**Kick-off: bench-top robotic sample processor**

Our customer makes titrators and sells complete analysis stations to water, food and pharmaceutical laboratories. Its users load samples in the evening and want results in the morning. We are to build the sample processor (autosampler) that brings an electrode, dosing tips and a rinse tube to each open vessel in turn. Volume is 500 a year.

**Samples and tools**
- 77 vessels, 35 mm across, up to 75 mm tall, with mouths of at least 30 mm; 17 kg in all, spread evenly.
- One electrode, with a 12 mm shaft or an ISO 383 size 14 joint; two dosing tips with 5.5 mm shanks; one 2 mm rinse tube.
- Tips reach to within 10 mm of the vessel's seat. Vertical travel is at least 180 mm, so that a hand can change a vessel under the raised tools.
- The tool carrier bears 30 N, of which up to 1.5 kg is tools over the vessel.
- Tools rise and sink at 25 mm/s. With tools raised, any vessel follows any other within 12 s.

**Place and surroundings**
- Bench 750 mm deep, plugs included; shelf 820 mm above it; width 550 mm without the hand controller.
- At most 25 kg.
- 5 to 40 °C, splashes of aqueous reagents, IP22. One litre spilt over the samples must stay out of the electrics.

**Power, control and safety**
- 100 to 240 V mains, 115 W.
- Wired keypad with display. Its stop key must cut all drives without software.
- 25-pin remote and RS-232 ports; 24 V outlets for three stirrers and two pumps.
- IEC 61010-1. A finger caught under the sinking tools may feel no more than 50 N/cm².

**Our shop**
We are instrument builders. Our injection moulds take parts up to about 200 mm. One fitter assembles each unit by hand.

The designer's answer:

## Reaching 77 vessels on a 550 mm bench space

| Choice | Taken | Alternative | Why the alternative loses |
|---|---|---|---|
| Reaching the vessels | Turntable with four rings, and a swinging arm | Turntable with one ring, fixed arm | 77 holes of 36 mm, even touching, need a ring of 77 × 36 / π = 882 mm |
| | | Beam moving in x and y over a tray | Fits, but its guides lie over open vessels, in vapour and drips |
| Lowering the tools | Belt, worm gearmotor, one-way clutch | The same without the clutch | Pushes down with 100 N besides its weight: on 0.6 cm² of finger, that alone is 167 N/cm² |
| Base | One casting | Folded sheet box | Table bearings and tower seat become separate parts, whose errors add up at the tool |

The rings hold 25, 25, 18 and 9 places on radii of 213, 176, 132 and 92 mm. The rack is 480 mm across and passes 15 mm ahead of the tower's front.

The swing axis stands 196 mm from the table axis and the arm is 127 mm long. In line, the tool stands 196 − 127 = 69 mm from the table axis; swung out to 100°, it stands at 251 mm. All rings lie between. An arm of 100 mm would stop at 96 mm and miss the inner ring.

The tips hang 83 mm below the arm. With their ends 5 mm above the rack's floor, the arm is 88 mm above it and clears a 75 mm vessel by 13 mm.

## Fitting the tools through a 30 mm mouth

Electrode and tips lie within a 25.8 mm circle, which leaves 2.1 mm all round. Vessel play takes 0.5 mm. One full step of a 200-step motor behind 20:1 is 0.09°: 0.33 mm at the outer ring and 0.2 mm at the arm's end. Gear play adds about 0.3 mm, and the rack's play on its driving pin and spindle up to 0.43 mm, opposite the pin. A tip's 0.1 mm of play over 27.5 mm of sleeve lets its end, 83 mm lower, stray 0.35 mm. If all of it adds up one way, the sum is 2.1 mm. That is all there is, and the gear play is an estimate, so the tips' sleeves need a closer bore, and entry has to be proved on the first unit.

Two things make this room. The tool disc's sockets are placed for the smallest circle: with the electrode 0.6 mm farther out, only 1.5 mm would be left. And the rack's floor has just 0.12 mm of play on the spindle and 0.1 mm on the pin: with twice as much, the rack could stray 0.85 mm, and the sum would be 2.5 mm. The close fits make the rack harder to set down.

The electrode's size 14 socket also takes a slit cone, which grips a plain 12 mm shaft at any depth.

## Three axes and their drives

**Table.** With all 17 kg at the outer ring, inertia is 17 × 0.213² = 0.77 kg m², and the rack adds 0.07. Reaching 20°/s in 0.2 s takes 0.84 × 1.75 = 1.5 N m. A 56 mm stepper at 0.9 A gives 0.33 N m. Two belt stages, 20:80 and 18:90 teeth, make 20:1: about 6 N m peak, and 3 N m continuous, which the first belt sets. A half-filled rack can be no worse than 85 N spread along one side of the outer ring: at 136 mm, that is 11.5 N m. The two 6004 bearings are 40 mm apart and take 290 N each from this, against a static rating of about 5 kN; the 20 mm spindle sees 15 MPa, and its steel yields above 200.

**Lift.** The moving head weighs an estimated 23 N; with 30 N of payload the belt lifts 53 N. The gearmotor gives 0.15 N m × 17 × 0.33 / 8.6 mm = 98 N at rest and an estimated 70 N at 25 mm/s. The worm holds the head without a brake. The pulley sits on a roller clutch, so the drive can only lift. The head sinks by its own weight, stays on what it meets, and can be raised by hand with the power off.

The carriage runs on two 12 mm rods with four ball bushings. Their centres are 40 mm apart in height.

**Swing.** 1.5 kg at 127 mm and the arm make 0.027 kg m². Reaching 55°/s in 0.1 s takes 0.26 N m. A 35 mm stepper behind two spur stages, 17:68 and 20:100, gives 1.4 N m peak and 0.8 N m continuous. The shaft's two bearings are 34 mm apart, so the tool's 1.9 N m loads each with 55 N.

## Keeping a litre out of the electrics

With its drain closed, the drip pan holds π × (238² − 98²) × 11 mm³ = 1.6 L. Its inner collar stands 3 mm higher than its rim, so a full pan spills outward, not into the base. The collar rises into a groove under the platter, inside a skirt.

Ahead of the tower's web no open hole leads down. The tower's cables enter the base behind the web, through a sleeve that stands above the foot. Socket panels sit 8 mm behind the outer face of the chassis' wall. Cooling slots are only in the bottom cover.

## What the main pieces are made of

| Pieces | Material | Process and what it asks |
|---|---|---|
| Chassis | Aluminium A356 | Sand cast, bearing and tower seats milled; 1° draft, 5 mm walls |
| Tower profile | Aluminium 6063-T6 | Extruded; screw ports in the section |
| Foot, head plate, carriage, swing base, gear frame | Aluminium 6061-T6 | Milled; the rods' bores in one set-up |
| Cheeks | Aluminium 5052-H32 | Laser-cut, bent, then drilled in a jig |
| Tower covers, bottom cover | Steel, galvanised for the bottom | Laser-cut and bent |
| Tower cap, swing housing, keypad shells | ABS | Injection moulded; all under 200 mm |
| Drip pan | ABS | Vacuum formed, since 486 mm is too large for our moulds |
| Rack plate and floor | PVC, ABS | Routed from sheet; the floor's bore and slot get a finishing cut |
| Arm, tool disc, sleeves | PVC, PP | Milled or turned; they stand aqueous reagents |
| Spindle and shafts | Stainless steel 303 | Turned, then milled or hobbed |
| Pinion and wheels | Brass C360 | Turned and hobbed |
| Guard | Acrylic, 3 mm | Laser-cut, bent hot |

Motors, belts, bearings, guide rods, chain, power supply and connectors are bought.

## Leads that move, and leads that must not be swapped

A 4 mm cable runs to the swing head through an energy chain of 58 mm bend radius. It is clamped on the tower's cap and in a gland on the head. The main board's 13 headers all differ, and each kind of circuit has its own panel socket.

The stop key has its own core in the keypad's cable. It clears a latch that cuts the drives' 24 V; so does a pulled keypad plug.

## One fitter, one bench

1. Table bearings and spindle go into the chassis, then the drive plate from below. Slots tension both belts.
2. The tower is built lying free: gearmotor, belt, rods with their carriage, covers. Two jack screws tension the lift belt. The tower is then set on two dowels and bolted down.
3. The bottom cover is wired beside the chassis; service loops fold in as it closes.
4. Pan and platter follow. The swing head is set on four pins between the cheeks, so its screws go in without holding it up. Arm, rack, guard and keypad come last.

In use, one knob frees the rack. The guard slides up only after two nuts have been undone with a spanner.

## Check against the brief

| Target | Verdict |
|---|---|
| 77 vessels, 75 mm tall | Met; 13 mm under the arm |
| One electrode, two tips, one rinse tube | Met; the rinse tube ends level with the arm's underside |
| Entry through a 30 mm mouth | Not shown: errors of up to 2.1 mm against 2.1 mm of room; closer tip sleeves first, then a test |
| Tips within 10 mm of the seat | Met, 5 mm |
| Travel 180 mm | Met: 235 mm, of which 205 is used with these tips |
| 17 kg on the rack | To be tested: spindle and bearings hold it, but the 8 mm ABS floor overhangs its platter by 123 mm and may creep. All 17 kg on one side isn't allowed for |
| 30 N on the carrier, 1.5 kg of tools | To be tested; the drives' estimated ratings allow it |
| 25 mm/s | To be tested; 53 N against an estimated 70 N |
| Next vessel within 12 s | Met: half a turn at 20°/s takes 9 s, plus the ramps |
| Width 550, height 820 mm | Met, 486 and 733 |
| Bench 750 mm | Met: 671 to the end of the keypad's plug, about 720 with its cable's bend |
| 25 kg | Estimated 20 kg; to be weighed |
| 500 a year | Open: that is about two each working day, and the fitter's hours per unit have to be timed |
| 100 to 240 V, 115 W | Voltage met by the bought supply; power to be measured: a 4 A fuse on the 24 V side allows a steady 96 W there |
| 5 to 40 °C, splashes, IP22 | To be tested; platter, pan clamps and stand foot are bare aluminium, which acids and alkalis attack, and need a coating |
| One litre spilt | To be tested: the pan holds 1.6 L, but the rack's top plate ends over the pan's rim, so some may drip off outside |
| Stop key without software | Met |
| Wired keypad with display, ports and outlets | Met: one 25-pin and one RS-232 port, five 24 V outlets |
| IEC 61010-1, apart from the finger | To be tested |
| 50 N/cm² on a finger | **Missed with heavy tools** |

On 4 × 15 mm of finger, the bare head presses with 23 / 0.6 = 38 N/cm². The limit is reached at 0.7 kg of tools; 1.5 kg gives 63 and the full 30 N gives 88. The head can be lifted off by hand, but only after it has pinched, so heavy tools need a further measure before release: a constant-force spring between tower and carriage that carries at least 53 − 50 × 0.6 = 23 N. Light tools then need ballast to sink, and three things have to be tested: the head's true weight, sinking at 25 mm/s with the spring, and the spring's life at 77 strokes a night, since a broken one brings the full weight back.

Other weak spots:
- The guard screens only the raised arm, and no switch watches it. Held by knobs, it could be lifted by hand while the arm swings, so two nuts hold it, and a label beside them has to say to switch off before undoing them.
- At the very end of the stroke, 9 mm remain between arm and rack, but 75 mm vessels stand 26 mm above it: the arm would land on them at 218 mm. Only the controller's lowest point, 205 mm, prevents that, and has to be proved for each rack and tool.
- Positions are counted in steps from home sensors, so a lost step shows only at the next homing. How often each axis must home has to be settled before release.

The model that follows has neither the guard's label, which still has to be made, nor the spring, whose place in the tower still has to be worked out. Both hold up its release, since they protect hands.

design.py (build123d, millimetres) builds the pieces and their assembly, and ends with product, the parts list, where each made piece names the folder of its shop programs. Its other words: bodies: what moves as one, the first standing still; joins: how the copies of a body hold; joints: a tree, each at 0 in the pose drawn; stops: copies that meet at the end of a range; loops: pins that close a linkage; couples: gears, screws, belts and cables; cables: drawn only; order: each copy with the way it comes from, and how far; show: about six seconds of the product at work; in_place: wound, tied or threaded where it sits; carries: the load of its use; yearly: how many are made in a year; spec: the ratings, loads, sizes and flows of such a product; drives: what moves each axis; tools: tool points with their payload. Part 1 of 5:

FILE: design.py
"""Robotic sample processor: a turntable with a 77-place rack, one lift tower, a swing head with a titration arm, a guard and a keypad."""
import functools
import math

from build123d import *


UP, DOWN, RIGHT, LEFT, BACK, FRONT = (0, 0, 1), (0, 0, -1), (1, 0, 0), (-1, 0, 0), (0, 1, 0), (0, -1, 0)
STANDING, HANGING = (Align.CENTER, Align.CENTER, Align.MIN), (Align.CENTER, Align.CENTER, Align.MAX)
ADD, CUT = Mode.ADD, Mode.SUBTRACT
PITCH = {3: 0.5, 4: 0.7, 5: 0.8, 6: 1.0}  # ISO 261 coarse
CLEAR = {3: 3.4, 4: 4.5, 5: 5.5, 6: 6.6}  # ISO 273 medium
SINK = {3: 6.72, 4: 8.96}  # heads to ISO 10642
CAP_HEAD = {3: (5.5, 2.5), 4: (7, 3), 5: (8.5, 4), 6: (10, 5)}  # ISO 4762: head, key
PAN_HEAD = {2.2: (4.2, 1.8), 3: (5.6, 2.4), 4: (8, 3.1)}  # ISO 7045: head, height
COUNTERBORE = {3: 6.5, 4: 8, 5: 10}
WASHER = {3: (3.2, 7, 0.5), 4: (4.3, 9, 0.8), 5: (5.3, 10, 1)}  # ISO 7089: bore, outside, thickness
CLINCH_HOLE = 4.2  # self-clinching nuts and standoffs M3
LEAD_IN, PRESS, BOND, SLIP = 0.4, 0.02, 0.02, 0.01  # chamfer at seats; interference; play for retaining compound; play of a ring that must slide
DRAFT = 1
SHEET = 1.5


def polar(radius, angle, centre=(0, 0)):
    return (centre[0] + radius * math.cos(math.radians(angle)), centre[1] + radius * math.sin(math.radians(angle)))


def ring_of(radius, count, first=0, centre=(0, 0)):
    return [polar(radius, first + 360 * i / count, centre) for i in range(count)]


def square_of(side, centre=(0, 0)):
    return [(centre[0] + a * side / 2, centre[1] + b * side / 2) for a in (-1, 1) for b in (-1, 1)]


def both_sides(*points):
    return [(side * x, y) for x, y in points for side in (-1, 1)]


def lean(height):
    """What a drafted wall leans in over this height."""
    return height * math.tan(math.radians(DRAFT))


# ---- Axes
SWING_Y = 196
LIFT_STROKE = 235
ARM_RADIUS = 127
ARM_POSE, ARM_INNER, ARM_OUTER = 73.5, -5, 100  # from the line to the table axis, toward the right
ARM_ANGLE = ARM_POSE - 90
RACK_ANGLE = 55  # place 1

# ---- Chassis: a flat box with a round drum at its front
FOOT_D, FOOT_H = 18, 10
RIM_Z, DECK_Z, PAD_Z, DRUM_Z = FOOT_H + SHEET, 62, 64, 121
CHASSIS_HALF, CHASSIS_FRONT, CHASSIS_BACK, DRUM_R = 130, 10, 400, 120
CAST_WALL, DRUM_TOP, CAST_RIB, CAST_FILLET = 5, 7, 5, 3
FEET, FOOT_SUNK = both_sides((78, -78), (121, 391)), 4.5  # under the chassis' corner bosses
COVER_SCREWS = FEET + [(-121.5, 30), (-121.5, 210), (121.5, 118), (121.5, 340)]
COVER_BOSS_D = 13
SIDE_NOTCHES, REAR_NOTCH, NOTCH_Z = [(24, 108), (128, 330)], (-108, 108), 52
DECK_RIB_X, DECK_RIB_Z, DRUM_RIBS, DRUM_RIB_Z = 28, 50, (0, 55, 125, 280), 98
RAIL_Z, RAIL_H, RAIL_D, RAIL_BORE, RAIL_SCREWS = 70, 20, 254, 242, (30, 150, 270)  # 2 a side clear of the drum as cast; the three screws centre it
CURB_X, CURB_Y, CURB_Z = (114, 125), (15, 340), DECK_Z + 4  # keeps what is spilt on the deck from the side with the mains inlet
PLUG_COVER_Y, PLUG_COVER_X, PLUG_COVER_T, PLUG_COVER_DROP, PLUG_COVER_CORNER = (18, 335), (CURB_X[0], 136), 2, (24, 16), (8, 30)
PLUG_COVER_SCREWS, PLUG_COVER_CHAMFER = [(sum(CURB_X) / 2, y) for y in (85, 200, 315)], 8
FIXTURE_HOLES = both_sides((108, 95), (108, 365))  # the casting is screwed down here to be milled; plugs close them

# ---- Electrics in the base
SUPPLY_AT, SUPPLY_SIZE = (-45, 143), (129, 97, 30)
SUPPLY_SCREWS = [(SUPPLY_AT[0] + SUPPLY_SIZE[0] / 2 - 78, SUPPLY_AT[1] - SUPPLY_SIZE[1] / 2 + y) for y in (34, 67)]  # LRS-100: two M3, 3 deep
BOARD_T, STANDOFF_H, POWER_PIN_HOLE = 1.6, 8, 1.7
MAIN_AT, MAIN_SIZE, MAIN_HOLES = (-15, 275), (170, 120), both_sides((80, -55), (80, 55)) + [(0, -55), (0, 55)]
MAIN_Z = FOOT_H + STANDOFF_H
SERIES = {"VH": (3.96, 3.9, 8.5, 16.5, 10), "XH": (2.5, 4.9, 5.8, 9.8, 3), "PH": (2, 3.9, 4.5, 8, 2), "IDC": (1.27, 8.9, 9, 9.8, 1)}  # pitch, ends, width, height, amperes
HEADERS = {"power": (58, -47, "VH", 2), "table motor": (-62, -47, "VH", 4), "stirrers": (20, -47, "VH", 3), "outlets": (-12, -47, "XH", 6),  # x, y, series, pins; no two are alike
           "rack code": (-35, -47, "PH", 9), "keypad": (-66, 47, "XH", 5), "serial": (-49, 47, "PH", 3), "lift motor": (-32, 47, "XH", 4), "lift home": (-15, 47, "XH", 3),
           "beaker": (14, 47, "PH", 4), "swing": (37, 47, "XH", 8), "bus": (64, 47, "PH", 12), "remote": (77, 0, "IDC", 26)}
EARTH_STUD, EARTH_SCREW, TOWER_EARTH = (70, 100), (70, 150), (-20, 198)
LUG_T, LUG_REACH, LOCK_WASHER, EARTH_NUT = 0.8, 12, (4.3, 8, 0.5), (4, 7, 3.2)
PANEL_INSET, PANEL_LAP, SOCKET_Z = CAST_WALL + 3, (1, 3), 32  # the socket panels stand behind the wall, and lap it at their ends and their top
PANEL_X, PANEL_Y = CHASSIS_HALF - PANEL_INSET, CHASSIS_BACK - PANEL_INSET
LOOP_AT, LOOP_R, LOOP_PITCH, LOOP_Z = (-85, 318), 14, 4.5, (42.5, 46.5)  # service loop of the tower's leads: two layers of nested turns
INLET_Y, INLET_CUT, INLET_SCREWS = 66, (58, 28), 67  # IEC 60320 C14 with switch and fuse drawer
DSUB = {9: (19.5, 25), 25: (41.5, 47.04)}  # cut-out and screw distance, DIN 41652
DSUB_CUT_H = 11
REMOTE_Y, STIRRER_Y = 285, (175, 205)
KEYPAD_SOCKET_X, SERIAL_X, BUS_X = -80, -35, (20, 50, 80)
ROUND_SOCKETS = {"Outlet socket": (8, 3, 0), "Bus socket": (12, 5, 135), "Swing socket": (12, 8, 45), "Tool socket": (12, 4, 225)}  # IEC 61076-2: thread, poles, key
SOCKET_NUT, SOCKET_PLAY = {8: (13, 4), 12: (18, 6)}, 0.3

# ---- Table drive: two toothed-belt stages, 20:1
GT2, HTD3 = (2, 0.25, 6, 0.6), (3, 0.38, 9, 1.2)  # pitch, pitch line over the tips, belt width, thickness behind the teeth
MOTOR_TEETH, COUNTER_BIG, COUNTER_SMALL, SPINDLE_TEETH = 20, 80, 18, 90
TABLE_MOTOR_AT, COUNTER_AT = (-72, 0), polar(72.7, 242)
NEMA23 = (56.4, 45, 47.14, 5.1, 38.1, 6.35, 21)  # frame, length, hole square, hole, pilot, shaft, shaft length
NEMA23_FLANGE, NEMA23_CORNER, LOCK_NUT = 5, 10, (4, 7, 5)  # its holes are plain; the body is cut away behind them; ISO 10511
DRIVE_PLATE_Z, DRIVE_PLATE_T, DRIVE_BOSS_D, TENSION, BELT_SLACK, BALANCE_HOLE = 59, 3, 18, 3, 4, (polar(98, 245), 4)
DRIVE_Z = DRIVE_PLATE_Z + DRIVE_PLATE_T
DRIVE_SCREWS = [polar(100, angle) for angle in (145, 215, 280)]
FIRST_BELT_Z, SECOND_BELT_Z = 48, 37
COUNTER_D, COUNTER_HOUSING_H, COUNTER_FLANGE, COUNTER_SCREWS = 8, 26, (40, 6), ring_of(15.5, 3, 60)
COUNTER_BOTTOM = 23
SPINDLE_BEARING, COUNTER_BEARING = (20, 42, 12, 27), (8, 16, 5, 10.4)  # 6004 and F688: bore, outside, width, inner ring
SPINDLE_BOSS_D, SPINDLE_BOSS_Z, SPINDLE_SHOULDER_D, LOWER_BEARING_Z = 60, 65, 36, 69
UPPER_BEARING_Z = DRUM_Z - SPINDLE_BEARING[2]
RING_SCREWS, RING_T = ring_of(25.5, 3, 30), 2
SPINDLE_BOTTOM, PULLEY_Z, PULLEY_TOP, FLANGE_Z, HUB_Z, SPINDLE_TOP, SPINDLE_CONE = 21, 31, 53, 130, 138, 204, (9, 7)  # cone: tip, length
PULLEY_SEAT_D, SPINDLE_FLANGE_D, KEY, KEY_Z = 16, 44, (5, 14, 3), 43  # key DIN 6885: width, length, depth in the shaft
FLAG_T, SENSOR_EARS, SENSOR_EAR_T = 1, 9.5, 2.5
PLATTER_D, PLATTER_T, SKIRT_Z, SKIRT_T, PLATTER_SCREWS = 218, 5, 128, 3, ring_of(16, 3, 0)
PLATTER_GROOVE, INDEX_R = (77, 3), 56  # groove: inner radius, depth
CODE_Z, CODE_AT, CODE_SIZE, CODE_HOLES, CODE_CABLE = 133, (0, 68), (62, 37), both_sides((25, -13), (25, 4)), (-37, 68)

# ---- Drip pan
PAN_D, PAN_TOP, PAN_T, PAN_BEND, PAN_DRAFT = 486, 136, 4, 7, 4
COLLAR_R, COLLAR_Z = 94, PAN_TOP + 3  # higher than the rim, so that a full pan spills outward
PAN_SCREWS, PAN_CLAMP = ring_of(87.5, 3, 15), (10, 18, 1.2)  # clamp: body, flange, its thickness
DRAIN_AT, DRAIN_D = polar(215, 135), 8

# ---- Rack; angles count from place 1
RACK_D, RACK_TOP, RACK_T, RACK_OPENING, RACK_HOLE, RACK_EDGE = 480, 200, 5, 140, 36, 0.5
RACK_RINGS = [(213, 25, 0), (176, 25, 7.2), (132, 18, -1), (92, 9, -11)]  # radius, places, first
RACK_PLACES = [p for ring in RACK_RINGS for p in ring_of(*ring)]
FLOOR_D, FLOOR_TOP, FLOOR_T, FLOOR_EDGE, FLOOR_BORE, FLOOR_LEAD_IN = 464, 151, 8, 1.5, SPINDLE_BEARING[0] + 0.08, 2
FLOOR_Z = FLOOR_TOP - FLOOR_T
POST_D, POST_H, POSTS = 16, RACK_TOP - RACK_T - FLOOR_TOP, [polar(160, step * 360 / 25) for step in (1, 5, 9, 13, 18, 22)]
FLOOR_DRAINS = [polar(199, angle) for angle in (-55, -5, 116)]
HANDLE_H, HANDLE_FOOT_R, HANDLE_WAIST, HANDLE_BULGE, HANDLE_SCREWS = 60, 39, (17, 28), (35.5, 11), ring_of(24, 3, 0)
KNOB_D, KNOB_H, KNOB_SHANK, KNOB_STUD = 47, 12, (16, 6), (25, 13)  # stud: length, depth in the spindle, where alone it is locked
DRIVER_AT, DRIVER_D, DRIVER_H = polar(64, 61), 12, 18
MAGNET_R, MAGNET_BAR, MAGNET_SCREWS = 83, (16, 86, 3), [(0, -38.5), (0, 38.5)]  # opposite place 1; bar: width, length, corner
MAGNET_BODY, MAGNET_EAR, MAGNET_PLAY = 64, 2, 0.15
MAGNET_SEATS, MAGNET, RACK_CODE = [(0, 11 * (i - 2.5)) for i in range(6)], (6, 3), (0, 2, 5)

# ---- Tower; y counts from its front face
TOWER_Y, FRONT_HALF, FRONT_DEPTH, TOWER_HALF, TOWER_DEPTH = 255, 44, 20, 48, 120
PROFILE_FRONT, PROFILE_WALL, WEB_Y, WEB_T, PORT_D = 29, 3.5, 72, 3, 10
PORTS = both_sides((41.5, 35), (41.5, 97))
FOOT_T, PLINTH_H, HEAD_Z, HEAD_T = 10, 8, 498, 12
PROFILE_Z = PAD_Z + FOOT_T
TOWER_BOLTS, TOWER_DOWELS, TOWER_SEAT_Z = both_sides((DECK_RIB_X, 12), (DECK_RIB_X, 108)), [(0, 12), (14, 112)], 48
TOWER_WAY, TOWER_WAY_D, TOWER_WAY_TOP = (-4, 93), 22, PROFILE_Z + 3  # the one way into the base: behind the web, through a sleeve that stands above the foot
BEAKER_CABLE, WEB_BUSH = (-32, 145), 8
FRONT_SCREW_X, FRONT_SCREW_Z = 35, (PROFILE_Z + PLINTH_H / 2, HEAD_Z + HEAD_T / 2)
EYES_Z, EYE_D = [202 + 9 * i for i in range(3)], 5.5
TOWER_BOARD_Z, TOWER_BOARD_SIZE, TOWER_BOARD_HOLES = 188, (60, 80), both_sides((24, -34), (24, -6))
REAR_SEAM_Z, REAR_FLANGE, REAR_SCREW_Y, REAR_SCREW_Z = 190, 16, 111, (88, 176, 250, 440)
REAR_PLAY = 1.2  # between the walls, for four powder coats and the scatter of bends and extrusion
TOWER_SOCKETS, LINE_CLIP_Z = both_sides((22, 240), (22, 280)), 440  # swing head, stirrer and two pumps
CAP_TOP, CAP_EDGE_Z, CAP_STEP_Y, MOULD_WALL = 525, (482, 468), (60, 70), 2.5
CHAIN_CABLE_D, CABLE_GRIP, P_CLIP = 4, 3.7, (8, 7, 1)  # clip and gland close to this bore; clip: screw to cable, width, band

# ---- Lift: carriage on two rods, toothed belt, worm gearmotor
ROD_D, RODS, ROD_Z, ROD_TOP = 12, both_sides((22, 41.5)), 73, 508
BUSHING = (12, 21, 30)  # LM12UU
BUSHING_SEAT = BUSHING[1] + BOND
CARRIAGE_HALF, CARRIAGE_Y, CARRIAGE_Z, CARRIAGE_H = 35.5, (28, 55), 420, 70
BUFFER_D, BUFFER_H = 20, 8
BELT_Y, LIFT_TEETH, LIFT_PULLEY_Z, LIFT_BELT = 64.5, 18, 110, 801
IDLER_Z = LIFT_PULLEY_Z + (LIFT_BELT - LIFT_TEETH * HTD3[0]) / 2
IDLER_GROOVE, STOP_TUBE = (13.8, 14.55), (13, 16)  # groove to DIN 6799
IDLER_NECK, IDLER_TAIL, TENSION_BLOCK = (8, 5.4, WEB_T - 0.3), 20.5, (22, 10, 12)  # neck: diameter, across its flats, length
JACK_SCREWS, JACK_SUNK = both_sides((6.5, WEB_Y + WEB_T + TENSION_BLOCK[1] / 2)), 4.5
GEARBOX_SCREWS, GEARBOX_PILOT = square_of(32), 22
FREEWHEEL, FREEWHEEL_PLAY, SET_COLLAR = (6, 10, 15), 0.2, (12, 8)  # HFL0615: bore, outside, length
LIFT_HUB = (16, FREEWHEEL[2] - HTD3[2] / 2 - 1.5)
LIFT_BELT_X = LIFT_TEETH * HTD3[0] / math.tau - HTD3[1]
CLAMP_H, CLAMP_X, CLAMP_BACK, CLAMP_SCREWS_Z, CLAMP_SUNK = 24, (-5.5, 14), 68.7, (6, 16), 10
CLAMP_SLIT, CLAMP_TEETH, TOOTH_GAP = 1.3, 7, (1.9, 0.3)  # a gap for an HTD 3M tooth: diameter, depth of its centre
LIFT_FLAG_SCREWS, LIFT_SENSOR, LIFT_SENSOR_CABLE = both_sides((5, 46)), (-33, 482), (-30, 455)

# ---- Lift cheeks
CHEEK_T, CHEEK_BEND, CHEEK_TOP, CHEEK_BOTTOM, CHEEK_FRONT, CHEEK_INNER, CHEEK_ROUND = 4, 5, 478, 402, -36, 2, 8
CHEEK_EDGE = [(7, CHEEK_BOTTOM), (-15, 446), (CHEEK_FRONT, 463)]  # clears the arm, and the rack's rim at the end of the stroke
CHEEK_SCREWS = [(7, 431), (7, 450), (7, 470)]  # into the carriage
CHEEK_SIDE_Y, LEDGE_Y, LEDGE_PIN = (-29, -8), (-22, -5), (4, 8)  # the swing base's screws, and the pins that it stands on

# ---- Swing head; x and y count from the swing axis
HEAD_R, HEAD_HALF, HEAD_SHOULDER, HEAD_BACK = 41, 45, 24, 49
HEAD_EAR_X, HEAD_EAR_Y, HEAD_EAR_ROOT, CHEEK_X = 30, 56, 7.5, HEAD_HALF + CHEEK_T  # the base's ears lengthen its seat between the cheeks
SWING_BASE_Z, HOUSING_Z, HOUSING_TOP, SPIGOT_H, HOUSING_STEP = 461, 474, 549, 1.5, 0.2
SWING_SCREW_Z = (SWING_BASE_Z + HOUSING_Z) / 2
HEAD_SOCKET, HEAD_CABLE, GLAND = (11, 19), (-8, 31), (8, 8, 11, 41)  # gland: thread, its length, hexagon, height
SWING_BOARD_AT, SWING_BOARD_SIZE, SWING_BOARD_HOLES, SWING_SPACER, PLUG_H = (0, -4), (66, 22), both_sides((29, 2)), 18, 8
SWING_PLUGS = {"cable": (-17.5, -8, 8), "motor": (0.5, -8, 4), "home": (13.5, -8, 3), "tool": (24.5, -8, 2)}  # JST PH: x, y, pins
# Two spur stages, 20:1
MODULE, BACKLASH, PINION_TEETH, WHEEL_TEETH, SHAFT_TEETH, OUTPUT_TEETH = 0.5, 0.04, 17, 68, 20, 100
LAY_ANGLE, MOTOR_ANGLE = 133, 14
LAY_AT = polar(MODULE * (SHAFT_TEETH + OUTPUT_TEETH) / 2, LAY_ANGLE)
SWING_MOTOR_AT = polar(MODULE * (PINION_TEETH + WHEEL_TEETH) / 2, MOTOR_ANGLE, LAY_AT)
NEMA14 = (35, 28, 26, 3, 22, 5, 16)
SWING_BEARING, LAY_BEARING = (12, 24, 6, 15.8), (4, 9, 4, 5.6)  # 6901 and 684
FRAME_Z, FRAME_T, FRAME_POSTS, FRAME_POST = 492, 9, [(30, 26), polar(31.5, 192), polar(31.5, 272)], (9, 6, 2)  # post, spigot, its length
FRAME_TOP = FRAME_Z + FRAME_T
SWING_BOARD_Z = FRAME_TOP + SWING_SPACER
OUTPUT_GEAR_Z, OUTPUT_GEAR_B, GEAR_HUB, WHEEL_Z, WHEEL_B = 477, 6, (22, 7), 485.5, 4
PINION_PRESS = 0.03  # tight on a motor shaft at the low end of its tolerance too
PINION_BORE, WHEEL_BORE = NEMA14[5] - PINION_PRESS, 5.5
CROSS_PIN, CROSS_PIN_Z = (4, 20), OUTPUT_GEAR_Z + OUTPUT_GEAR_B + 3.2
LAY_TEETH_Z = [OUTPUT_GEAR_Z - HOUSING_Z + z for z in (-1, OUTPUT_GEAR_B + 1)]
STOP_R, STOP_D, STOP_DEPTH = 19, 5, 4
SWING_FLANGE, SWING_FLAG_Z, SWING_FLAG_R, SWING_FLAG_ANGLE, SWING_SENSOR_R = (40, 7), 507, 20, -50, 28.5
FLAG_FLATS, FLAG_TONGUE_H, FLAG_WASHER = (-4.5, 3.5), FLAG_T - 0.2, (4.3, 12, 1)  # unequal flats, so that the flag fits one way only; ISO 7093
FLAG_PLAY = 0.08  # at each flat of the laser-cut hole
HOUSING_SCREW_Y, HOUSING_SCREW_Z, HOUSING_SCREW_HALF = 37, FRAME_Z + FRAME_T / 2, HEAD_HALF - 0.5

# ---- Arm; x runs from the swing axis to the tool
ARM_Z, ARM_T, ARM_HUB_R, ARM_W, TOOL_RING_R, TOOL_BORE = 444, 16, 37, 30, 34, 48
ARM_TOP, TOOL = ARM_Z + ARM_T, (ARM_RADIUS, 0)
ARM_SCREWS, ARM_SUNK, ARM_DOWEL_AT, ARM_DOWEL = ring_of(14, 3, 60), 4.8, (14, 0), (4, 12)
DISC_D, DISC_T, DISC_PLUG, DISC_SCREWS = 70, 2.5, 14, ring_of(29.5, 3, 10)
ELECTRODE_AT, TIPS_AT, RINSE_AT = (5.5, 4.1), [(-10, -0.9), (0, -9.9)], (-6.5, 7.1)  # a 12 mm electrode and the tips lie within a circle of 25.8
ELECTRODE_SOCKET, TAPER, TIP_SOCKET, RINSE_SOCKET = 14.5, 0.1, 7, 4  # ISO 383, size 14
ELECTRODE_SLEEVE, TIP_SLEEVE, RINSE_SLEEVE, TIP_COLLAR = (19, 15), (9, 9), (5.5, 1.5), (7, 2)  # collar and its height
COLLET_DEPTH, COLLET_DRAW, COLLET_SLIT = 10, 2, (2.5, 11)  # slit: width, depth
SLEEVE_PLAY, SLEEVE_BARB, SLEEVE_NECK, SLEEVE_SLIT = 0.05, (0.3, 1.8), DISC_T + DISC_PLUG + 0.2, (1.5, 7)
SLEEVE_END = -SLEEVE_NECK - SLEEVE_BARB[1]
ELECTRODE_BORE, TIP_D, TIP_BORE, TIP_BOTTOM, TUBE_D = 12.1, 5.5, 5.6, 361, 2
TIP_RING, TIP_RING_Z, TIP_GROOVE = (5.3, 1), 6, (7, 1.3)  # O-ring: bore, cord; its groove: diameter, width
STAND_AT, STAND_D, STAND_TOP, STAND_FOOT = (55.5, 0), 8, 614, (18, 16, 10)
HOLDER_Z, HOLDER_H, HOLDER_R, HOLDER_WALL, HOLDER_W = 530, 40, 35, 4, 19
COUPLING_AT, COUPLING_WAY, NIPPLE_AT, NIPPLE_WAY = (87, -20, 518), (-0.9, -0.27, 0.35), (106, -3, 563), (-0.29, 0, 0.96)
RINSE_NIPPLE_AT, RINSE_NIPPLE_WAY = (105, 9, 551), UP
CLIP_SCREW, CLIP_ANGLE, CLIP_LENGTH, CLIP_W, CLIP_T = (71, 5), 35, 22, 11, 3
INSERT = (4, 5, 5)  # heat-set: thread, hole, length

# ---- Energy chain
LINK_PITCH, LINK_H, LINK_HALF, LINK_BEND, LINK_PIN = 30, 24, (21, 25, 29), 30, 7
LINK_BAR, LINK_TONGUE, LINK_SEAM, LINK_WINDOW = (11.6, 2.5), 7.5, 0.6, (4, 3)  # crossbar: width, thickness; the outer one snaps into the sides by its tongues
CHAIN_PLATE_T, CHAIN_PLATE_TOP, CHAIN_SCREWS, CHAIN_PLATE_X = 3, 590, both_sides((22, 563), (22, 581)), 15
CHAIN_PLATE_Y = SWING_Y + HEAD_BACK
CHAIN_R = LINK_PITCH / 2 / math.sin(math.radians(LINK_BEND / 2))
CHAIN_FRONT_Y, ARCH_Z = CHAIN_PLATE_Y - LINK_H / 2, 663
CHAIN_BACK_Y = CHAIN_FRONT_Y + 2 * CHAIN_R
CHAIN_PINS = ([(CHAIN_BACK_Y, ARCH_Z - LINK_PITCH * i) for i in (4, 3, 2, 1)] + [polar(CHAIN_R, a, (CHAIN_FRONT_Y + CHAIN_R, ARCH_Z)) for a in range(0, 181, LINK_BEND)]
              + [(CHAIN_FRONT_Y, ARCH_Z - LINK_PITCH * i) for i in (1, 2)])
ANCHOR_SCREWS, ANCHOR_T = both_sides((12, CHAIN_BACK_Y - TOWER_Y - 20)), 4

# ---- Guard
GUARD_R, GUARD_T, GUARD_Z, GUARD_TOP, GUARD_X, GUARD_BACK, GUARD_END = 172, 3, 397, 607, 53, 82, 145  # y from the swing axis
GUARD_CORNER, GUARD_KNEE, GUARD_RISE, GUARD_SWEEP, GUARD_SWEEP_TURN = 25, 6, 43, (-41, 15), 14
GUARD_PIN_Y, GUARD_PIN_Z, GUARD_SLOT, GUARD_BOSS_D = 46, (421, 461), 6.5, 19
GUARD_NECK = GUARD_X - TOWER_HALF + GUARD_T + 0.6
GUARD_WASHER, GUARD_NUT = (5.3, 15, 1), (5, 8, 4.7)  # ISO 7093 and ISO 4032; only a spanner frees the guard

# ---- Keypad; origin on its face at the middle of the front edge
KEYPAD_AT, KEYPAD_TURN, KEYPAD_SLOPE = (-272, -171, 14), 17.3, 4.6
PAD_W, PAD_L, PAD_HEAD_W, PAD_HEAD_Y, PAD_CROWN, PAD_STEP = 107, 151, 136, 98, 10, 0.6
PAD_WALL, PAD_SEAM, PAD_FOOT, PAD_LIP, PAD_LIP_PLAY = 2, 7, 1.5, (0.9, 1.2), 0.15  # lip: width, height
OVERLAY_T = 0.254  # hard-coated polycarbonate of 0.010 in, the thinnest film that can be formed
KEY_SIZE, KEY_CORNER, KEY_PITCH, KEY_PROUD, KEY_FLANK, KEY_WINDOW = (14, 12), 1.5, (16.7, 16), 0.4, 45, (12, 10)
KEYS, STOP_KEY = [(x + KEY_PITCH[0] * column, y - KEY_PITCH[1] * row) for x, y in ((-42.2, 90), (8.8, 74.5)) for row in range(5) for column in range(3)], 28
LAMPS, LAMP_HOLE, LAMP_DOME = [(-42, 102), (-17, 102), (34, 102)], 3.2, 5
DISPLAY_Y, DISPLAY_WINDOW, BEZEL, BEZEL_T, PANE, PANE_T, DISPLAY_Z = 125.5, (95, 17), (129, 26), 0.5, (100, 22), 1, -9
DISPLAY_SCREWS = both_sides((56.5, DISPLAY_Y - 15.5), (56.5, DISPLAY_Y + 15.5))  # 24 x 2 module, holes 113 x 31
KEY_BOARD_Y, KEY_BOARD_W, SWITCH_H = (3, 106), 101, 5  # each pillow lies on a switch of 1 N, whose 0.25 of travel takes 2 to 3.6 N with the film
KEY_BOARD_Z = KEY_PROUD - OVERLAY_T - SWITCH_H - BOARD_T  # a switch that stands 0.2 high lifts its pillow, and stays open
KEY_BOARD_SCREWS, KEY_BOARD_POSTS = [(-44, 10), (0, 101), (44, 90)], [(x, y) for x in (-33.5, 0, 34) for y in (18.5, 50, 82)][1:]
SHELL_SCREWS, SHELL_BOSS_D, PAD_PILOT = [(-12, 10), *both_sides((60, 103.5), (36, 150))], 5, 1.8
PAD_FEET, PAD_CABLE_D, PAD_RELIEF_D = both_sides((47, 7), (45, 132)), 5.5, 8
PAD_CABLE_Z = -PAD_SEAM - PAD_RELIEF_D / 2


# ======== Features that many pieces share

def facing(way, points):
    """Places whose z points out of a face."""
    return [Location(Plane(origin=p, z_dir=way)) for p in points]


def level(points, z, way=UP):
    return facing(way, [(x, y, z) for x, y in points])


def rod(d, z0, z1, points=((0, 0),), mode=ADD):
    with Locations(*level(points, z0)):
        Cylinder(d / 2, z1 - z0, align=STANDING, mode=mode)


def block(x0, x1, y0, y1, z0, z1, mode=ADD):
    with Locations(((x0 + x1) / 2, (y0 + y1) / 2, (z0 + z1) / 2)):
        Box(abs(x1 - x0), abs(y1 - y0), abs(z1 - z0), mode=mode)


def holes(places, d, depth):
    with Locations(*places):
        Cylinder(d / 2, depth, align=HANGING, mode=CUT)


def tapped(places, d, depth):
    """A blind thread, drilled three pitches deeper."""
    holes(places, d, depth)
    holes(places, d - PITCH[d], depth + 3 * PITCH[d])


def counterbored(places, d, depth, sunk):
    holes(places, CLEAR[d], depth)
    holes(places, COUNTERBORE[d], sunk)


def cone_mouth(places, d, mouth):
    with Locations(*places):
        Cone(d / 2, mouth / 2, (mouth - d) / 2, align=HANGING, mode=CUT)


def countersunk(places, d, depth):
    holes(places, CLEAR[d], depth)
    cone_mouth(places, CLEAR[d], SINK[d])


def seat(places, d, depth):
    """A reamed or bored seat with its lead-in."""
    holes(places, d, depth)
    cone_mouth(places, d, d + 2 * LEAD_IN)


def half_section(*points):
    """The section of a turned piece from (radius, z); a third number chamfers that corner."""
    corners = []
    for before, here, after in zip(points[-1:] + points[:-1], points, points[1:] + points[:1]):
        corner = Vector(here[:2])
        corners += [corner + (Vector(other[:2]) - corner).normalized() * here[2] for other in (before, after)] if len(here) > 2 else [corner]
    with BuildSketch(Plane.XZ) as section:
        with BuildLine():
            Polyline(*corners, close=True)
        make_face()
    return section.sketch


def outline(points, radius=0, plane=Plane.XY):
    """A polygon with rounded corners."""
    with BuildSketch(plane) as shape:
        with BuildLine():
            Polyline(*points, close=True)
        make_face()
        if radius:
            fillet(shape.vertices(), radius)
    return shape.sketch


def oblong(x0, x1, y0, y1, radius=0, plane=Plane.XY):
    return outline([(x0, y0), (x1, y0), (x1, y1), (x0, y1)], radius, plane)


def wrap(circles):
    """Tangents and arcs round circles (x, y, radius), anticlockwise."""
    runs = []
    for a, b in zip(circles, circles[1:] + circles[:1]):
        normal = math.degrees(math.atan2(b[1] - a[1], b[0] - a[0]) - math.acos((a[2] - b[2]) / math.dist(a[:2], b[:2])))
        runs.append((normal, polar(a[2], normal, a), polar(b[2], normal, b), b))
    with BuildSketch() as shape:
        with BuildLine():
            for (normal, start, end, b), (onward, following, _, _) in zip(runs, runs[1:] + runs[:1]):
                Line(start, end)
                ThreePointArc(end, polar(b[2], normal + (onward - normal) % 360 / 2, b), following)
        make_face()
    return shape.sketch


def folded(points, thickness, radius, plane=Plane.XY):
    """The section of a bent sheet whose middle runs through the points; radius is the inner one."""
    with BuildSketch(plane) as section:
        with BuildLine():
            middle = FilletPolyline(*points, radius=radius + thickness / 2, mode=Mode.PRIVATE)
            add(Wire(middle.edges()))
            offset(amount=thickness / 2, kind=Kind.ARC)
        make_face()
        for end, inner in ((points[0], points[1]), (points[-1], points[-2])):
            with Locations(Location(end, math.degrees(math.atan2(end[1] - inner[1], end[0] - inner[0])))):
                Rectangle(thickness, 2 * thickness, align=(Align.MIN, Align.CENTER), mode=CUT)
    return section.sketch


def involute(teeth):
    """A spur gear of 20 degrees with a tooth on +x."""
    pitch_r, angle = MODULE * teeth / 2, math.radians(20)
    base, root, tip = pitch_r * math.cos(angle), pitch_r - 1.25 * MODULE, pitch_r + MODULE
    roll = lambda r: math.tan(math.acos(min(base / r, 1))) - math.acos(min(base / r, 1))
    half = lambda r: math.degrees((math.pi * MODULE - BACKLASH) / 4 / pitch_r + roll(pitch_r) - roll(r))
    rising, falling = ([polar(r, side * half(r)) for r in (root, pitch_r, tip)] for side in (-1, 1))
    with BuildLine(mode=Mode.PRIVATE) as tooth:
        ThreePointArc(*rising)
        Line(rising[2], falling[2])
        ThreePointArc(*falling[::-1])
        Line(falling[0], polar(root, 360 / teeth - half(root)))
    with BuildSketch() as gear:
        make_face([edge.rotate(Axis.Z, 360 * i / teeth) for i in range(teeth) for edge in tooth.edges()])
    return gear.sketch


def in_mesh(turn, teeth, toward, mate_teeth):
    """How far the mate is turned, if it lies toward this angle from a gear that is turned so far."""
    return toward + 180 + (180 + (toward - turn) * teeth) / mate_teeth


# ======== Standard and bought parts

def drive_recess(z, size, cross=False):
    with BuildSketch(Plane.XY.offset(z)) as recess:
        if cross:
            Rectangle(size, size / 4)
            Rectangle(size / 4, size)
        else:
            RegularPolygon(size / 2, 6, major_radius=False)
    extrude(recess.sketch, -size / 2, mode=CUT)


@functools.cache
def make_cap_screw(d, length):
    head, key = CAP_HEAD[d]
    with BuildPart() as screw:
        revolve(half_section((0, -length), (d / 2, -length, 0.12 * d), (d / 2, 0), (head / 2, 0), (head / 2, d, 0.1 * d), (0, d)), Axis.Z)
        drive_recess(d, key)
    return screw.part


@functools.cache
def make_pan_screw(d, length):
    head, height = PAN_HEAD[d]
    with BuildPart() as screw:
        revolve(half_section((0, -length), (d / 2, -length, 0.12 * d), (d / 2, 0), (head / 2, 0), (head / 2, height), (0, height)), Axis.Z)
        fillet(screw.edges().sort_by(Axis.Z)[-1], height / 2)
        drive_recess(height, head / 2, cross=True)
    return screw.part


@functools.cache
def make_sunk_screw(d, length):
    with BuildPart() as screw:
        revolve(half_section((0, -length), (d / 2, -length, 0.1 * d), (d / 2, (d - SINK[d]) / 2), (SINK[d] / 2, 0), (0, 0)), Axis.Z)
        drive_recess(0, d / 2 + 0.5)
    return screw.part


@functools.cache
def make_set_screw(d, length):
    with BuildPart() as screw:
        revolve(half_section((0, -length), (d / 2, -length, 0.12 * d), (d / 2, 0), (0, 0)), Axis.Z)
        drive_recess(0, d / 2)
    return screw.part


@functools.cache
def make_nut(d, across, height):
    with BuildPart() as nut:
        with BuildSketch():
            RegularPolygon(across / 2, 6, major_radius=False)
            Circle(d / 2, mode=CUT)
        extrude(amount=height)
    return nut.part


def make_lock_nut():
    d, across, height = LOCK_NUT
    with BuildPart() as nut:
        add(make_nut(d, across, 0.8 * d))
        revolve(half_section((d / 2, 0.8 * d), (across / 2 - 0.2, 0.8 * d), (across / 2 - 0.2, height, 0.5), (d / 2, height)), Axis.Z)
    return nut.part


@functools.cache
def make_tube(bore, d, length):
    """Washers, spacers, buffers, bushings and inner rings."""
    with BuildPart() as tube:
        rod(d, 0, length)
        rod(bore, 0, length, mode=CUT)
    return tube.part


def make_washer(d):
    return make_tube(*WASHER[d])


@functools.cache
def make_clinch_nut():
    """M3; its shank lies in the sheet, under z = 0."""
    with BuildPart() as nut:
        revolve(half_section((1.5, -0.9), (CLINCH_HOLE / 2, -0.9), (CLINCH_HOLE / 2, 0), (3.15, 0), (3.15, 1.5), (1.5, 1.5)), Axis.Z)
    return nut.part


def make_insert():
    d, hole, length = INSERT
    with BuildPart() as insert:
        rod(hole, -length, 0)
        rod(d, -length, 0, mode=CUT)
    return insert.part


def make_e_clip():
    with BuildPart() as clip:
        add(make_tube(5, 11, 0.7))
        block(0, 6, -2.1, 2.1, 0, 1, CUT)
    return clip.part


def make_header(name):
    """A keyed board header with its plug."""
    _, _, series, pins = HEADERS[name]
    pitch, ends, width, height, _ = SERIES[series]
    length = pitch * (pins - 1) + ends
    with BuildPart() as header:
        Box(length, width, 0.7 * height, align=STANDING)
        Box(length - 1.6, width - 1.6, height, align=STANDING)
        block(-1, 1, -width / 2, 0.8 - width / 2, 3, height, CUT)
    return header.part


@functools.cache
def make_pin(d, length):
    """Dowels, studs and magnets."""
    with BuildPart() as pin:
        revolve(half_section((0, 0), (d / 2, 0, d / 10), (d / 2, length, d / 10), (0, length)), Axis.Z)
    return pin.part


def make_stud(d, length):
    with BuildPart() as stud:
        revolve(half_section((0, -length), (d / 2, -length, d / 10), (d / 2, 0, d / 10), (0, 0)), Axis.Z)
    return stud.part


def make_inner_ring(bearing):
    return make_tube(bearing[0], bearing[3], bearing[2])


@functools.cache
def make_outer_ring(bearing, flange=0):
    """With its balls and seals."""
    _, d, width, inner = bearing
    with BuildPart() as ring:
        revolve(half_section((inner / 2 + 0.1, 0), (d / 2, 0, 0.2), (d / 2, width, 0.2), (inner / 2 + 0.1, width)), Axis.Z)
        if flange:
            revolve(half_section((d / 2 - 1, width - flange), (d / 2 + 1, width - flange), (d / 2 + 1, width), (d / 2 - 1, width)), Axis.Z)
    return ring.part


def make_foot(d, height):
    with BuildPart() as foot:
        Cone(0.42 * d, d / 2, height, align=HANGING)
    return foot.part


def make_screwed_foot():
    """Its screw clamps the steel bush in it."""
    with BuildPart() as foot:
        add(make_foot(FOOT_D, FOOT_H))
        rod(CLEAR[4], -FOOT_H, 0, mode=CUT)
        rod(PAN_HEAD[4][0] + 1, -FOOT_H, FOOT_SUNK - FOOT_H, mode=CUT)
    return foot.part


def make_stepper(frame):
    """Mounting face on z = 0, shaft along +z; NEMA ICS 16."""
    side, length, square, hole, pilot, shaft, _ = frame
    with BuildPart() as motor:
        with BuildSketch() as face:
            Rectangle(side, side)
            chamfer(face.vertices(), side / 14)
        extrude(amount=-length)
        rod(pilot, 0, 1.6)
        rod(shaft + 0.1, 2 - length, 1.6, mode=CUT)
        rod(0.6 * side + 0.4, 5.9 - length, -5.9, mode=CUT)
        holes(level(square_of(square), 0), hole, 2 * hole)
    return motor.part


def make_table_motor():
    side, length = NEMA23[:2]
    with BuildPart() as motor:
        add(make_stepper(NEMA23))
        with BuildSketch(Plane.XY.offset(-NEMA23_FLANGE)), GridLocations(side, side, 2, 2):
            RectangleRounded(2 * NEMA23_CORNER, 2 * NEMA23_CORNER, NEMA23_CORNER / 2)
        extrude(amount=-length, mode=CUT)
    return motor.part


def make_rotor(frame, flat=0.5):
    side, length, _, _, _, shaft, reach = frame
    with BuildPart() as rotor:
        rod(shaft, 2.5 - length, reach)
        rod(0.6 * side, 6 - length, -6)
        if flat:
            block(shaft / 2 - flat, shaft, -shaft, shaft, 3, reach, CUT)
    return rotor.part


def make_gearmotor():
    """A 42 mm stepper on a worm box; mounting face on z = 0, the motor toward +y."""
    with BuildPart() as unit:
        extrude(oblong(-22, 31, -22, 22, 4), -42)
        extrude(oblong(-11, 31, 0, 42, 4, Plane.XZ.offset(-22).shift_origin((0, 22, -42))), -40)
        rod(GEARBOX_PILOT, 0, 2)
        rod(8.1, -36, 2, mode=CUT)
        rod(24.4, -27.1, -14.9, mode=CUT)
        holes(level(GEARBOX_SCREWS, 0), 4, 9)
    return unit.part


def make_gearmotor_shaft():
    """The freewheel runs on its hardened journal, between the shoulder and a collar on the flat."""
    journal, _, length = FREEWHEEL
    shoulder = WEB_Y + WEB_T - BELT_Y + LIFT_HUB[1] - length - FREEWHEEL_PLAY
    collar = shoulder + length + 2 * FREEWHEEL_PLAY
    with BuildPart() as shaft:
        rod(8, -35, shoulder)
        rod(journal, shoulder, collar + SET_COLLAR[1])
        rod(24, -27, -15)
        block(journal / 2 - 0.5, journal, -journal, journal, collar + 1, collar + SET_COLLAR[1], CUT)
    return shaft.part


def make_blind_standoff():
    """Its closed head lies flush in the sheet, under the paint."""
    with BuildPart() as standoff:
        rod(CLINCH_HOLE, 0, STANDOFF_H)
        rod(3, 2, STANDOFF_H, mode=CUT)
    return standoff.part


def make_set_collar():
    d, length = SET_COLLAR
    with BuildPart() as collar:
        add(make_tube(FREEWHEEL[0], d, length))
        holes(facing(RIGHT, [(d / 2, 0, length - 3)]), 3, d / 2)
    return collar.part


def tip_radius(belt, teeth):
    return teeth * belt[0] / math.tau - belt[1]


def make_pulley(belt, teeth, bore, hub=None, flanged=True, set_screw=True):
    """The belt's middle lies on z = 0; the hub (diameter, top) stands on +z, its set screw on +x."""
    radius, half = tip_radius(belt, teeth), belt[2] / 2 + 0.5
    with BuildPart() as pulley:
        with BuildSketch(Plane.XY.offset(-half)):
            Circle(radius)
            with PolarLocations(radius - 0.1 * belt[0], teeth):
                Circle(0.28 * belt[0], mode=CUT)
        extrude(amount=2 * half)
        if flanged:
            rod(2 * radius + 4, half, half + 1)
            rod(2 * radius + 4, -half - 1, -half)
        if hub:
            rod(hub[0], half, hub[1])
        rod(bore, -30, 30, mode=CUT)
        if hub and set_screw:
            holes(facing(RIGHT, [(hub[0] / 2, 0, hub[1] - 3)]), 3, hub[0] / 2)
    return pulley.part


def make_spindle_pulley():
    with BuildPart() as pulley:
        add(make_pulley(HTD3, SPINDLE_TEETH, PULLEY_SEAT_D, (32, PULLEY_TOP - SECOND_BELT_Z), set_screw=False))
        block(0, PULLEY_SEAT_D / 2 + 2.3, -KEY[0] / 2, KEY[0] / 2, -30, 30, CUT)
    return pulley.part


def make_belt(belt, *wheels):
    """Round wheels (x, y, teeth); its teeth are left off"""
    with BuildPart() as loop:
        for grow, mode in ((belt[3], ADD), (0.02, CUT)):
            extrude(wrap([(x, y, tip_radius(belt, teeth) + grow) for x, y, teeth in wheels]), belt[2] / 2, both=True, mode=mode)
    return loop.part


def make_parallel_key():
    with BuildPart() as key:
        with BuildSketch():
            SlotOverall(KEY[1], KEY[0])
        extrude(amount=KEY[0])
    return key.part


@functools.cache
def make_light_barrier():
    """A fork with a 5 mm gap that opens toward +y."""
    with BuildPart() as fork:
        extrude(oblong(-13, 13, -3.4, 3.4, 3), SENSOR_EAR_T)
        block(-3.2, 3.2, -3.4, 15, 0, 13)
        block(-4, 4, 6.5, 15, 4, 9, CUT)
        rod(3.2, 0, SENSOR_EAR_T, both_sides((SENSOR_EARS, 0)), CUT)
    return fork.part


def sensor_ears(place):
    return [place * Location((x, 0, 0)) for x in (-SENSOR_EARS, SENSOR_EARS)]


def make_supply():
    length, width, height = SUPPLY_SIZE
    with BuildPart() as supply:
        Box(length, width, height, align=STANDING)
        block(length / 2 - 14, length / 2, -width / 2 + 2, width / 2, 16, height, CUT)
        with Locations((-8, 0, height)), GridLocations(8, 0, 12, 1):
            Box(3, 70, 2, mode=CUT)
        holes(level([(length / 2 - 7, -28.5 + 9.5 * i) for i in range(7)], 16), 6, 2)
        holes(level([(x - SUPPLY_AT[0], y - SUPPLY_AT[1]) for x, y in SUPPLY_SCREWS], 0, DOWN), 3, 6)
    return supply.part


def make_inlet():
    """Its flange lies on z = 0: switch, pins and fuse drawer."""
    with BuildPart() as inlet:
        extrude(oblong(-38, 38, -16, 16, 3), 2.5)
        block(-INLET_CUT[0] / 2 + 0.3, INLET_CUT[0] / 2 - 0.3, -INLET_CUT[1] / 2 + 0.3, INLET_CUT[1] / 2 - 0.3, -30, 0)
        extrude(outline([(-8, -12), (4, -12), (8.5, -7), (8.5, 7), (4, 12), (-8, 12)], 1, Plane.XY.offset(2.5)), -17, mode=CUT)
        for x, y in ((-2, -7), (-2, 7), (2, 0)):
            block(x - 2, x + 2, y - 1, y + 1, -14.5, -1)
        block(-25, -13, -10, 10, 2.5, 5.5)
        block(13, 25, -12, 12, 2.5, 3.5)
        rod(CLEAR[3], 0, 2.5, both_sides((INLET_SCREWS / 2, 0)), CUT)
    return inlet.part


@functools.cache
def make_dsub(pins, male=False):
    """Its flange lies behind the panel, on z = 0."""
    width, distance = DSUB[pins]
    with BuildPart() as socket:
        extrude(oblong(-distance / 2 - 3.5, distance / 2 + 3.5, -6.2, 6.2, 1.5), -5)
        extrude(outline([(1.5 - width / 2, 4), (2.9 - width / 2, -4), (width / 2 - 2.9, -4), (width / 2 - 1.5, 4)], 2), 6)
        block(1.5 - width / 2, width / 2 - 1.5, -5, 5, -11, -5)
        contacts = [(2.76 * (i - pins // 2) / 2, 1.4 * (-1) ** i) for i in range(pins)]
        if male:
            extrude(outline([(2.1 - width / 2, 3.5), (3.3 - width / 2, -3.5), (width / 2 - 3.3, -3.5), (width / 2 - 2.1, 3.5)], 1.5), 6, mode=CUT)
            rod(1, 0, 5, contacts)
        else:
            holes(level(contacts, 6), 1, 4)
        rod(3, -5, 0, both_sides((distance / 2, 0)), CUT)
    return socket.part


def make_dsub_plug():
    with BuildPart() as plug:
        extrude(outline([(-9, 0), (9, 0), (9, 4), (15, 4), (15, 16), (6, 36), (-6, 36), (-15, 16), (-15, 4), (-9, 4)], 0, Plane.XZ), 7, both=True)
        add(make_dsub(9).moved(Location((0, 0, -SHEET))), mode=CUT)
    return plug.part


def socket_hole(name):
    return ROUND_SOCKETS[name][0] + SOCKET_PLAY


def make_round_socket(name):
    """Its collar stands on the panel, z = 0. Thread, poles and key differ from circuit to circuit, so that no plug fits a wrong socket."""
    d, poles, key = ROUND_SOCKETS[name]
    bore, collar = 0.4 * d, d / 2 + 1.5
    with BuildPart() as socket:
        revolve(half_section((0, -13), (d / 2, -13, 0.6), (d / 2, 0), (collar, 0), (collar, 7, 0.5), (bore, 7), (bore, -1), (0, -1)), Axis.Z)
        holes(level(ring_of(0.55 * bore, poles), -1), 1, 6)
        rod(1.4, -1, 6, [polar(bore, key)])
    return socket.part


def make_socket_nut(d):
    return make_nut(d, *SOCKET_NUT[d])


def make_round_plug():
    d, _, key = ROUND_SOCKETS["Swing socket"]
    with BuildPart() as plug:
        revolve(half_section((0, -1), (0.4 * d, -1), (0.4 * d, 7), (6.5, 7), (6.5, 22), (3.5, 30), (0, 30)), Axis.Z)
        rod(1.6, -1, 6.5, [polar(0.4 * d, key)], CUT)
    return plug.part


def make_blanking_plug():
    """Its head lies on the deck, z = 0."""
    radius = CLEAR[6] / 2
    with BuildPart() as plug:
        revolve(half_section((0, -CAST_WALL - 1.5), (radius - 0.3, -CAST_WALL - 1.5), (radius + 0.4, -CAST_WALL), (radius, -CAST_WALL), (radius, 0), (5, 0), (5, 1, 0.5), (0, 1)), Axis.Z)
    return plug.part

def make_cable_gland():
    """Stands on the housing's top, z = 0. Its cap closes the seal on the cable's sheath, and runs on as a bend relief."""
    (d, length, across, height), bore, grip = GLAND, CHAIN_CABLE_D / 2 + 0.1, CABLE_GRIP / 2
    with BuildPart() as gland:
        revolve(half_section((bore, -length), (d / 2, -length, 0.6), (d / 2, 0), (5, 0), (5, 11), (4.4, 12), (3.2, height), (bore, height), (bore, 10), (grip, 9), (grip, 5),
                             (bore, 4)), Axis.Z)
        add(make_nut(d, across, 3))
    return gland.part


def make_p_clip():
    """Its screw closes the band round the cable; origin under the screw."""
    (reach, width, band), radius = P_CLIP, CABLE_GRIP / 2
    with BuildPart() as clip:
        with BuildSketch(Plane.XZ):
            add(oblong(-reach, width / 2, 0, 2 * band))
            with Locations((-reach, radius + band)):
                Circle(radius + band)
                Circle(radius, mode=CUT)
        extrude(amount=width / 2, both=True)
        rod(CLEAR[3], 0, 2 * band, mode=CUT)
    return clip.part


def make_tower_sleeve():
    """Soft; its flange lies under the deck, z = 0, and it seals in the holes of chassis and tower foot."""
    radius, length = TOWER_WAY_D / 2, TOWER_WAY_TOP - DECK_Z + CAST_WALL
    with BuildPart() as sleeve:
        revolve(half_section((radius - 1.2, -1), (radius + 1.5, -1), (radius + 1.5, 0), (radius + 0.1, 0), (radius + 0.1, length, 0.7), (radius - 1.2, length)), Axis.Z)
    return sleeve.part


def make_keypad_relief():
    """Moulded on the cable; its groove sits in the keypad's rear wall, whose outside is z = 0."""
    bore, groove, inside = PAD_CABLE_D / 2, PAD_RELIEF_D / 2, -PAD_WALL - 0.4
    with BuildPart() as relief:
        revolve(half_section((bore, inside - 2), (groove + 1.5, inside - 2), (groove + 1.5, inside), (groove, inside), (groove, 0.1), (groove + 1.5, 0.1), (bore + 0.7, 8),
                             (bore, 8)), Axis.Z)
    return relief.part


def make_drain_nipple():
    """For the user's drain hose. Its spigot ends flush with the pan's floor; z = 0 under the pan."""
    radius = DRAIN_D / 2
    with BuildPart() as nipple:
        revolve(half_section((2.5, -20), (radius - 0.5, -20), (radius + 0.5, -14), (radius, -14), (radius, -2), (radius + 3, -2), (radius + 3, 0), (radius - 0.05, 0),
                             (radius - 0.05, PAN_T), (2.5, PAN_T)), Axis.Z)
    return nipple.part


@functools.cache
def make_cable_bush(hole, length):
    """A rubber grommet that snaps into a hole; its collar stands on z = 0."""
    with BuildPart() as bush:
        revolve(half_section((hole / 2 - 1, -length - 1.5), (hole / 2 - 0.3, -length - 1.5), (hole / 2 + 0.4, -length), (hole / 2, -length), (hole / 2, 0),
                             (hole / 2 + 1, 0), (hole / 2 + 1, 1), (hole / 2 - 1, 1)), Axis.Z)
    return bush.part


def make_line_clip():
    with BuildPart() as clip:
        block(-10, 10, -10, 10, 0, 2)
        block(-8, 8, -5, 5, 2, 14)
        block(-6, 6, -5, 5, 2, 12, CUT)
    return clip.part


def make_cable_lug():
    with BuildPart() as lug:
        extrude(wrap([(0, 0, 4), (LUG_REACH, 0, 2)]), LUG_T)
        rod(WASHER[4][0], 0, LUG_T, mode=CUT)
    return lug.part


def make_lamp(d):
    flange, height = {3: (3.8, 4.6), 5: (5.8, 8.6)}[d]
    with BuildPart() as lamp:
        rod(d, 0, height)
        fillet(lamp.edges().sort_by(Axis.Z)[-1], d / 2 - 0.1)
        rod(flange, 0, 1)
    return lamp.part


def make_display():
    """Origin under its board."""
    top = -DISPLAY_Z - PAD_WALL - OVERLAY_T - 0.3
    with BuildPart() as display:
        Box(118, 36, BOARD_T, align=STANDING)
        block(-50.5, 50.5, -12, 12, BOARD_T, top)
        with Locations((0, 0, top)):
            Box(*DISPLAY_WINDOW, 0.4, align=HANGING, mode=CUT)
        rod(2.5, 0, BOARD_T, [(x, y - DISPLAY_Y) for x, y in DISPLAY_SCREWS], CUT)
    return display.part


def link_plates(pins, reach):
    """A chain's side plates round a joint on the x axis, running on to y = reach: the inner ones carry pins, the outer ones bores."""
    inner, middle, outer = LINK_HALF
    with BuildPart() as plates:
        with BuildSketch(Plane.YZ.offset(inner if pins else middle + 0.2)):
            Circle(LINK_H / 2)
            with Locations((reach / 2, 0)):
                Rectangle(abs(reach), LINK_H)
            if not pins:
                Circle(LINK_PIN / 2 + 0.1, mode=CUT)
        extrude(amount=middle - inner if pins else outer - middle - 0.2)
        if pins:
            with BuildSketch(Plane.YZ.offset(middle)):
                Circle(LINK_PIN / 2)
            extrude(amount=outer - middle - 0.5)
        mirror(about=Plane.YZ)
    return plates.part


def make_chain_link():
    inner, _, outer = LINK_HALF
    near, far = LINK_H / 2 + 0.4, LINK_PITCH - LINK_H / 2 - 0.4
    (width, thickness), middle = LINK_BAR, LINK_PITCH / 2
    with BuildPart() as link:
        add(link_plates(False, near))
        with Locations((0, LINK_PITCH, 0)):
            add(link_plates(True, -near))
        for side in (-1, 1):
            block(side * inner, side * outer, near, far, -LINK_H / 2, LINK_H / 2)
            block(-outer + 1.5, outer - 1.5, middle - width / 2, middle + width / 2, side * (LINK_H / 2 - thickness), side * LINK_H / 2)
        with BuildSketch(Plane.XY.offset(-LINK_H / 2)), Locations((0, middle)):
            Rectangle(2 * (outer - 1.5), LINK_TONGUE + 2 * LINK_SEAM)
            Rectangle(2 * (inner + LINK_SEAM), width)
            Rectangle(2 * (outer - 3.5), LINK_TONGUE, mode=CUT)
            Rectangle(2 * inner, width, mode=CUT)
        extrude(amount=thickness / 2, mode=CUT)
        with Locations(*[(side * outer, middle, 2 * thickness - LINK_H / 2) for side in (-1, 1)]):
            Box(3, *LINK_WINDOW, mode=CUT)
    return link.part


def make_chain_anchor():
    """The fixed end, which stands on the tower; origin on its joint, y up the chain."""
    drop, outer = CHAIN_PINS[0][1] - CAP_TOP, LINK_HALF[2]
    with BuildPart() as anchor:
        add(link_plates(True, -drop))
        block(-outer, outer, -drop, ANCHOR_T - drop, -LINK_H / 2, 27)
        holes(facing(BACK, [(x, ANCHOR_T - drop, CHAIN_BACK_Y - TOWER_Y - y) for x, y in ANCHOR_SCREWS]), CLEAR[4], ANCHOR_T)
    return anchor.part


def make_chain_end():
    """The moving end, which lies on the chain plate; origin on its joint, y down the chain."""
    outer = LINK_HALF[2]
    top, near = CHAIN_PINS[-1][1], LINK_H / 2 + 0.4
    with BuildPart() as end:
        add(link_plates(False, near + 4))
        block(-outer, outer, near, top - HOUSING_TOP - 6, LINK_H / 2 - ANCHOR_T, LINK_H / 2)
        holes(facing(DOWN, [(x, top - z, LINK_H / 2 - ANCHOR_T) for x, z in CHAIN_SCREWS]), CLEAR[3], ANCHOR_T)
    return end.part


def make_guide_rod():
    length = ROD_TOP - ROD_Z
    with BuildPart() as shaft:
        revolve(half_section((0, 0), (ROD_D / 2, 0, 0.6), (ROD_D / 2, length, 0.6), (0, length)), Axis.Z)
        holes(level([(0, 0)], 0, DOWN), 5, 16)
    return shaft.part


def make_dosing_tip():
    """With its anti-diffusion valve at the bottom, z = 0. It hangs by its collar, and rides up in its sleeve if it meets something."""
    collar = ARM_TOP + DISC_T + TIP_SLEEVE[1] - TIP_BOTTOM
    top = collar + TIP_COLLAR[1]
    with BuildPart() as tip:
        revolve(half_section((0.5, 0), (2.6, 0), (2.6, 1.5), (1.9, 1.5), (1.9, 6), (2.5, 6), (2.5, 7.5), (1.7, 7.5), (1.7, 16), (TIP_D / 2, 24), (TIP_D / 2, collar),
                             (TIP_COLLAR[0] / 2, collar), (TIP_COLLAR[0] / 2, top), (0.5, top)), Axis.Z)
    return tip.part


def make_tip_ring():
    with BuildPart() as ring:
        Torus(sum(TIP_RING) / 2, TIP_RING[1] / 2)
    return ring.part


def make_rinse_sleeve():
    """Soft; its collar rests on the disc, z = 0, and its bore is stretched over the tube."""
    (collar, height), shank = RINSE_SLEEVE, RINSE_SOCKET / 2 + 0.1
    with BuildPart() as sleeve:
        revolve(half_section((TUBE_D / 2, -10), (shank, -10, 0.5), (shank, 0), (collar / 2, 0), (collar / 2, height), (TUBE_D / 2, height)), Axis.Z)
    return sleeve.part


def make_tube_coupling():
    """An M6 nipple in its coupling; the tube enters at z = 0."""
    with BuildPart() as coupling:
        revolve(half_section((1, 0), (4.3, 0, 0.6), (4.3, 11), (5.5, 11), (5.5, 36, 1.5), (1, 36)), Axis.Z)
    return coupling.part


def make_tube_nipple():
    with BuildPart() as nipple:
        revolve(half_section((1, 0), (4.6, 0, 0.6), (4.6, 12), (4, 12), (4, 23, 0.8), (1, 23)), Axis.Z)
    return nipple.part


# ======== Base

def on_tower(points):
    return [(x, y + TOWER_Y) for x, y in points]


@functools.cache
def chassis_body(inset=0, top=DRUM_Z):
    """Box and drum, drafted from the rim, z = 0; with an inset, the room inside."""
    with BuildPart() as body:
        extrude(oblong(inset - CHASSIS_HALF, CHASSIS_HALF - inset, CHASSIS_FRONT + inset, CHASSIS_BACK - inset, 6 - inset / 5), DECK_Z - RIM_Z - inset, taper=DRAFT)
        fillet(body.faces().sort_by(Axis.Z)[-1].edges(), CAST_FILLET)
        Cone(DRUM_R - inset, DRUM_R - inset - lean(top - RIM_Z), top - RIM_Z, align=STANDING)
        if inset:
            fillet(body.faces().sort_by(Axis.Z)[-1].edges(), CAST_FILLET)
    return body.part


def hanging(foot, z0, ceiling):
    """A boss or rib from the ceiling down to z0, with draft and a fillet at its root."""
    with BuildPart(mode=Mode.PRIVATE) as rib:
        extrude(foot.moved(Location((0, 0, z0 - RIM_Z))), ceiling - z0, dir=UP, taper=-DRAFT)
        root = rib.faces().sort_by(Axis.Z)[-1]
        extrude(Face(root.outer_wire().offset_2d(CAST_FILLET + 1)), 1, dir=UP)
        fillet(rib.faces().filter_by(Plane.XY).sort_by(Axis.Z)[1].inner_wires()[0].edges(), CAST_FILLET)
    add(rib.part)


def cast_boss(points, d, z0, ceiling):
    for point in points:
        with BuildSketch(mode=Mode.PRIVATE) as foot, Locations(point):
            Circle(d / 2)
        hanging(foot.sketch, z0, ceiling)


def cast_rib(start, end, width, z0, ceiling):
    with BuildSketch(mode=Mode.PRIVATE) as foot, Locations(start):
        SlotCenterPoint(((end[0] - start[0]) / 2, (end[1] - start[1]) / 2), (end[0] - start[0], end[1] - start[1]), width)
    hanging(foot.sketch, z0, ceiling)
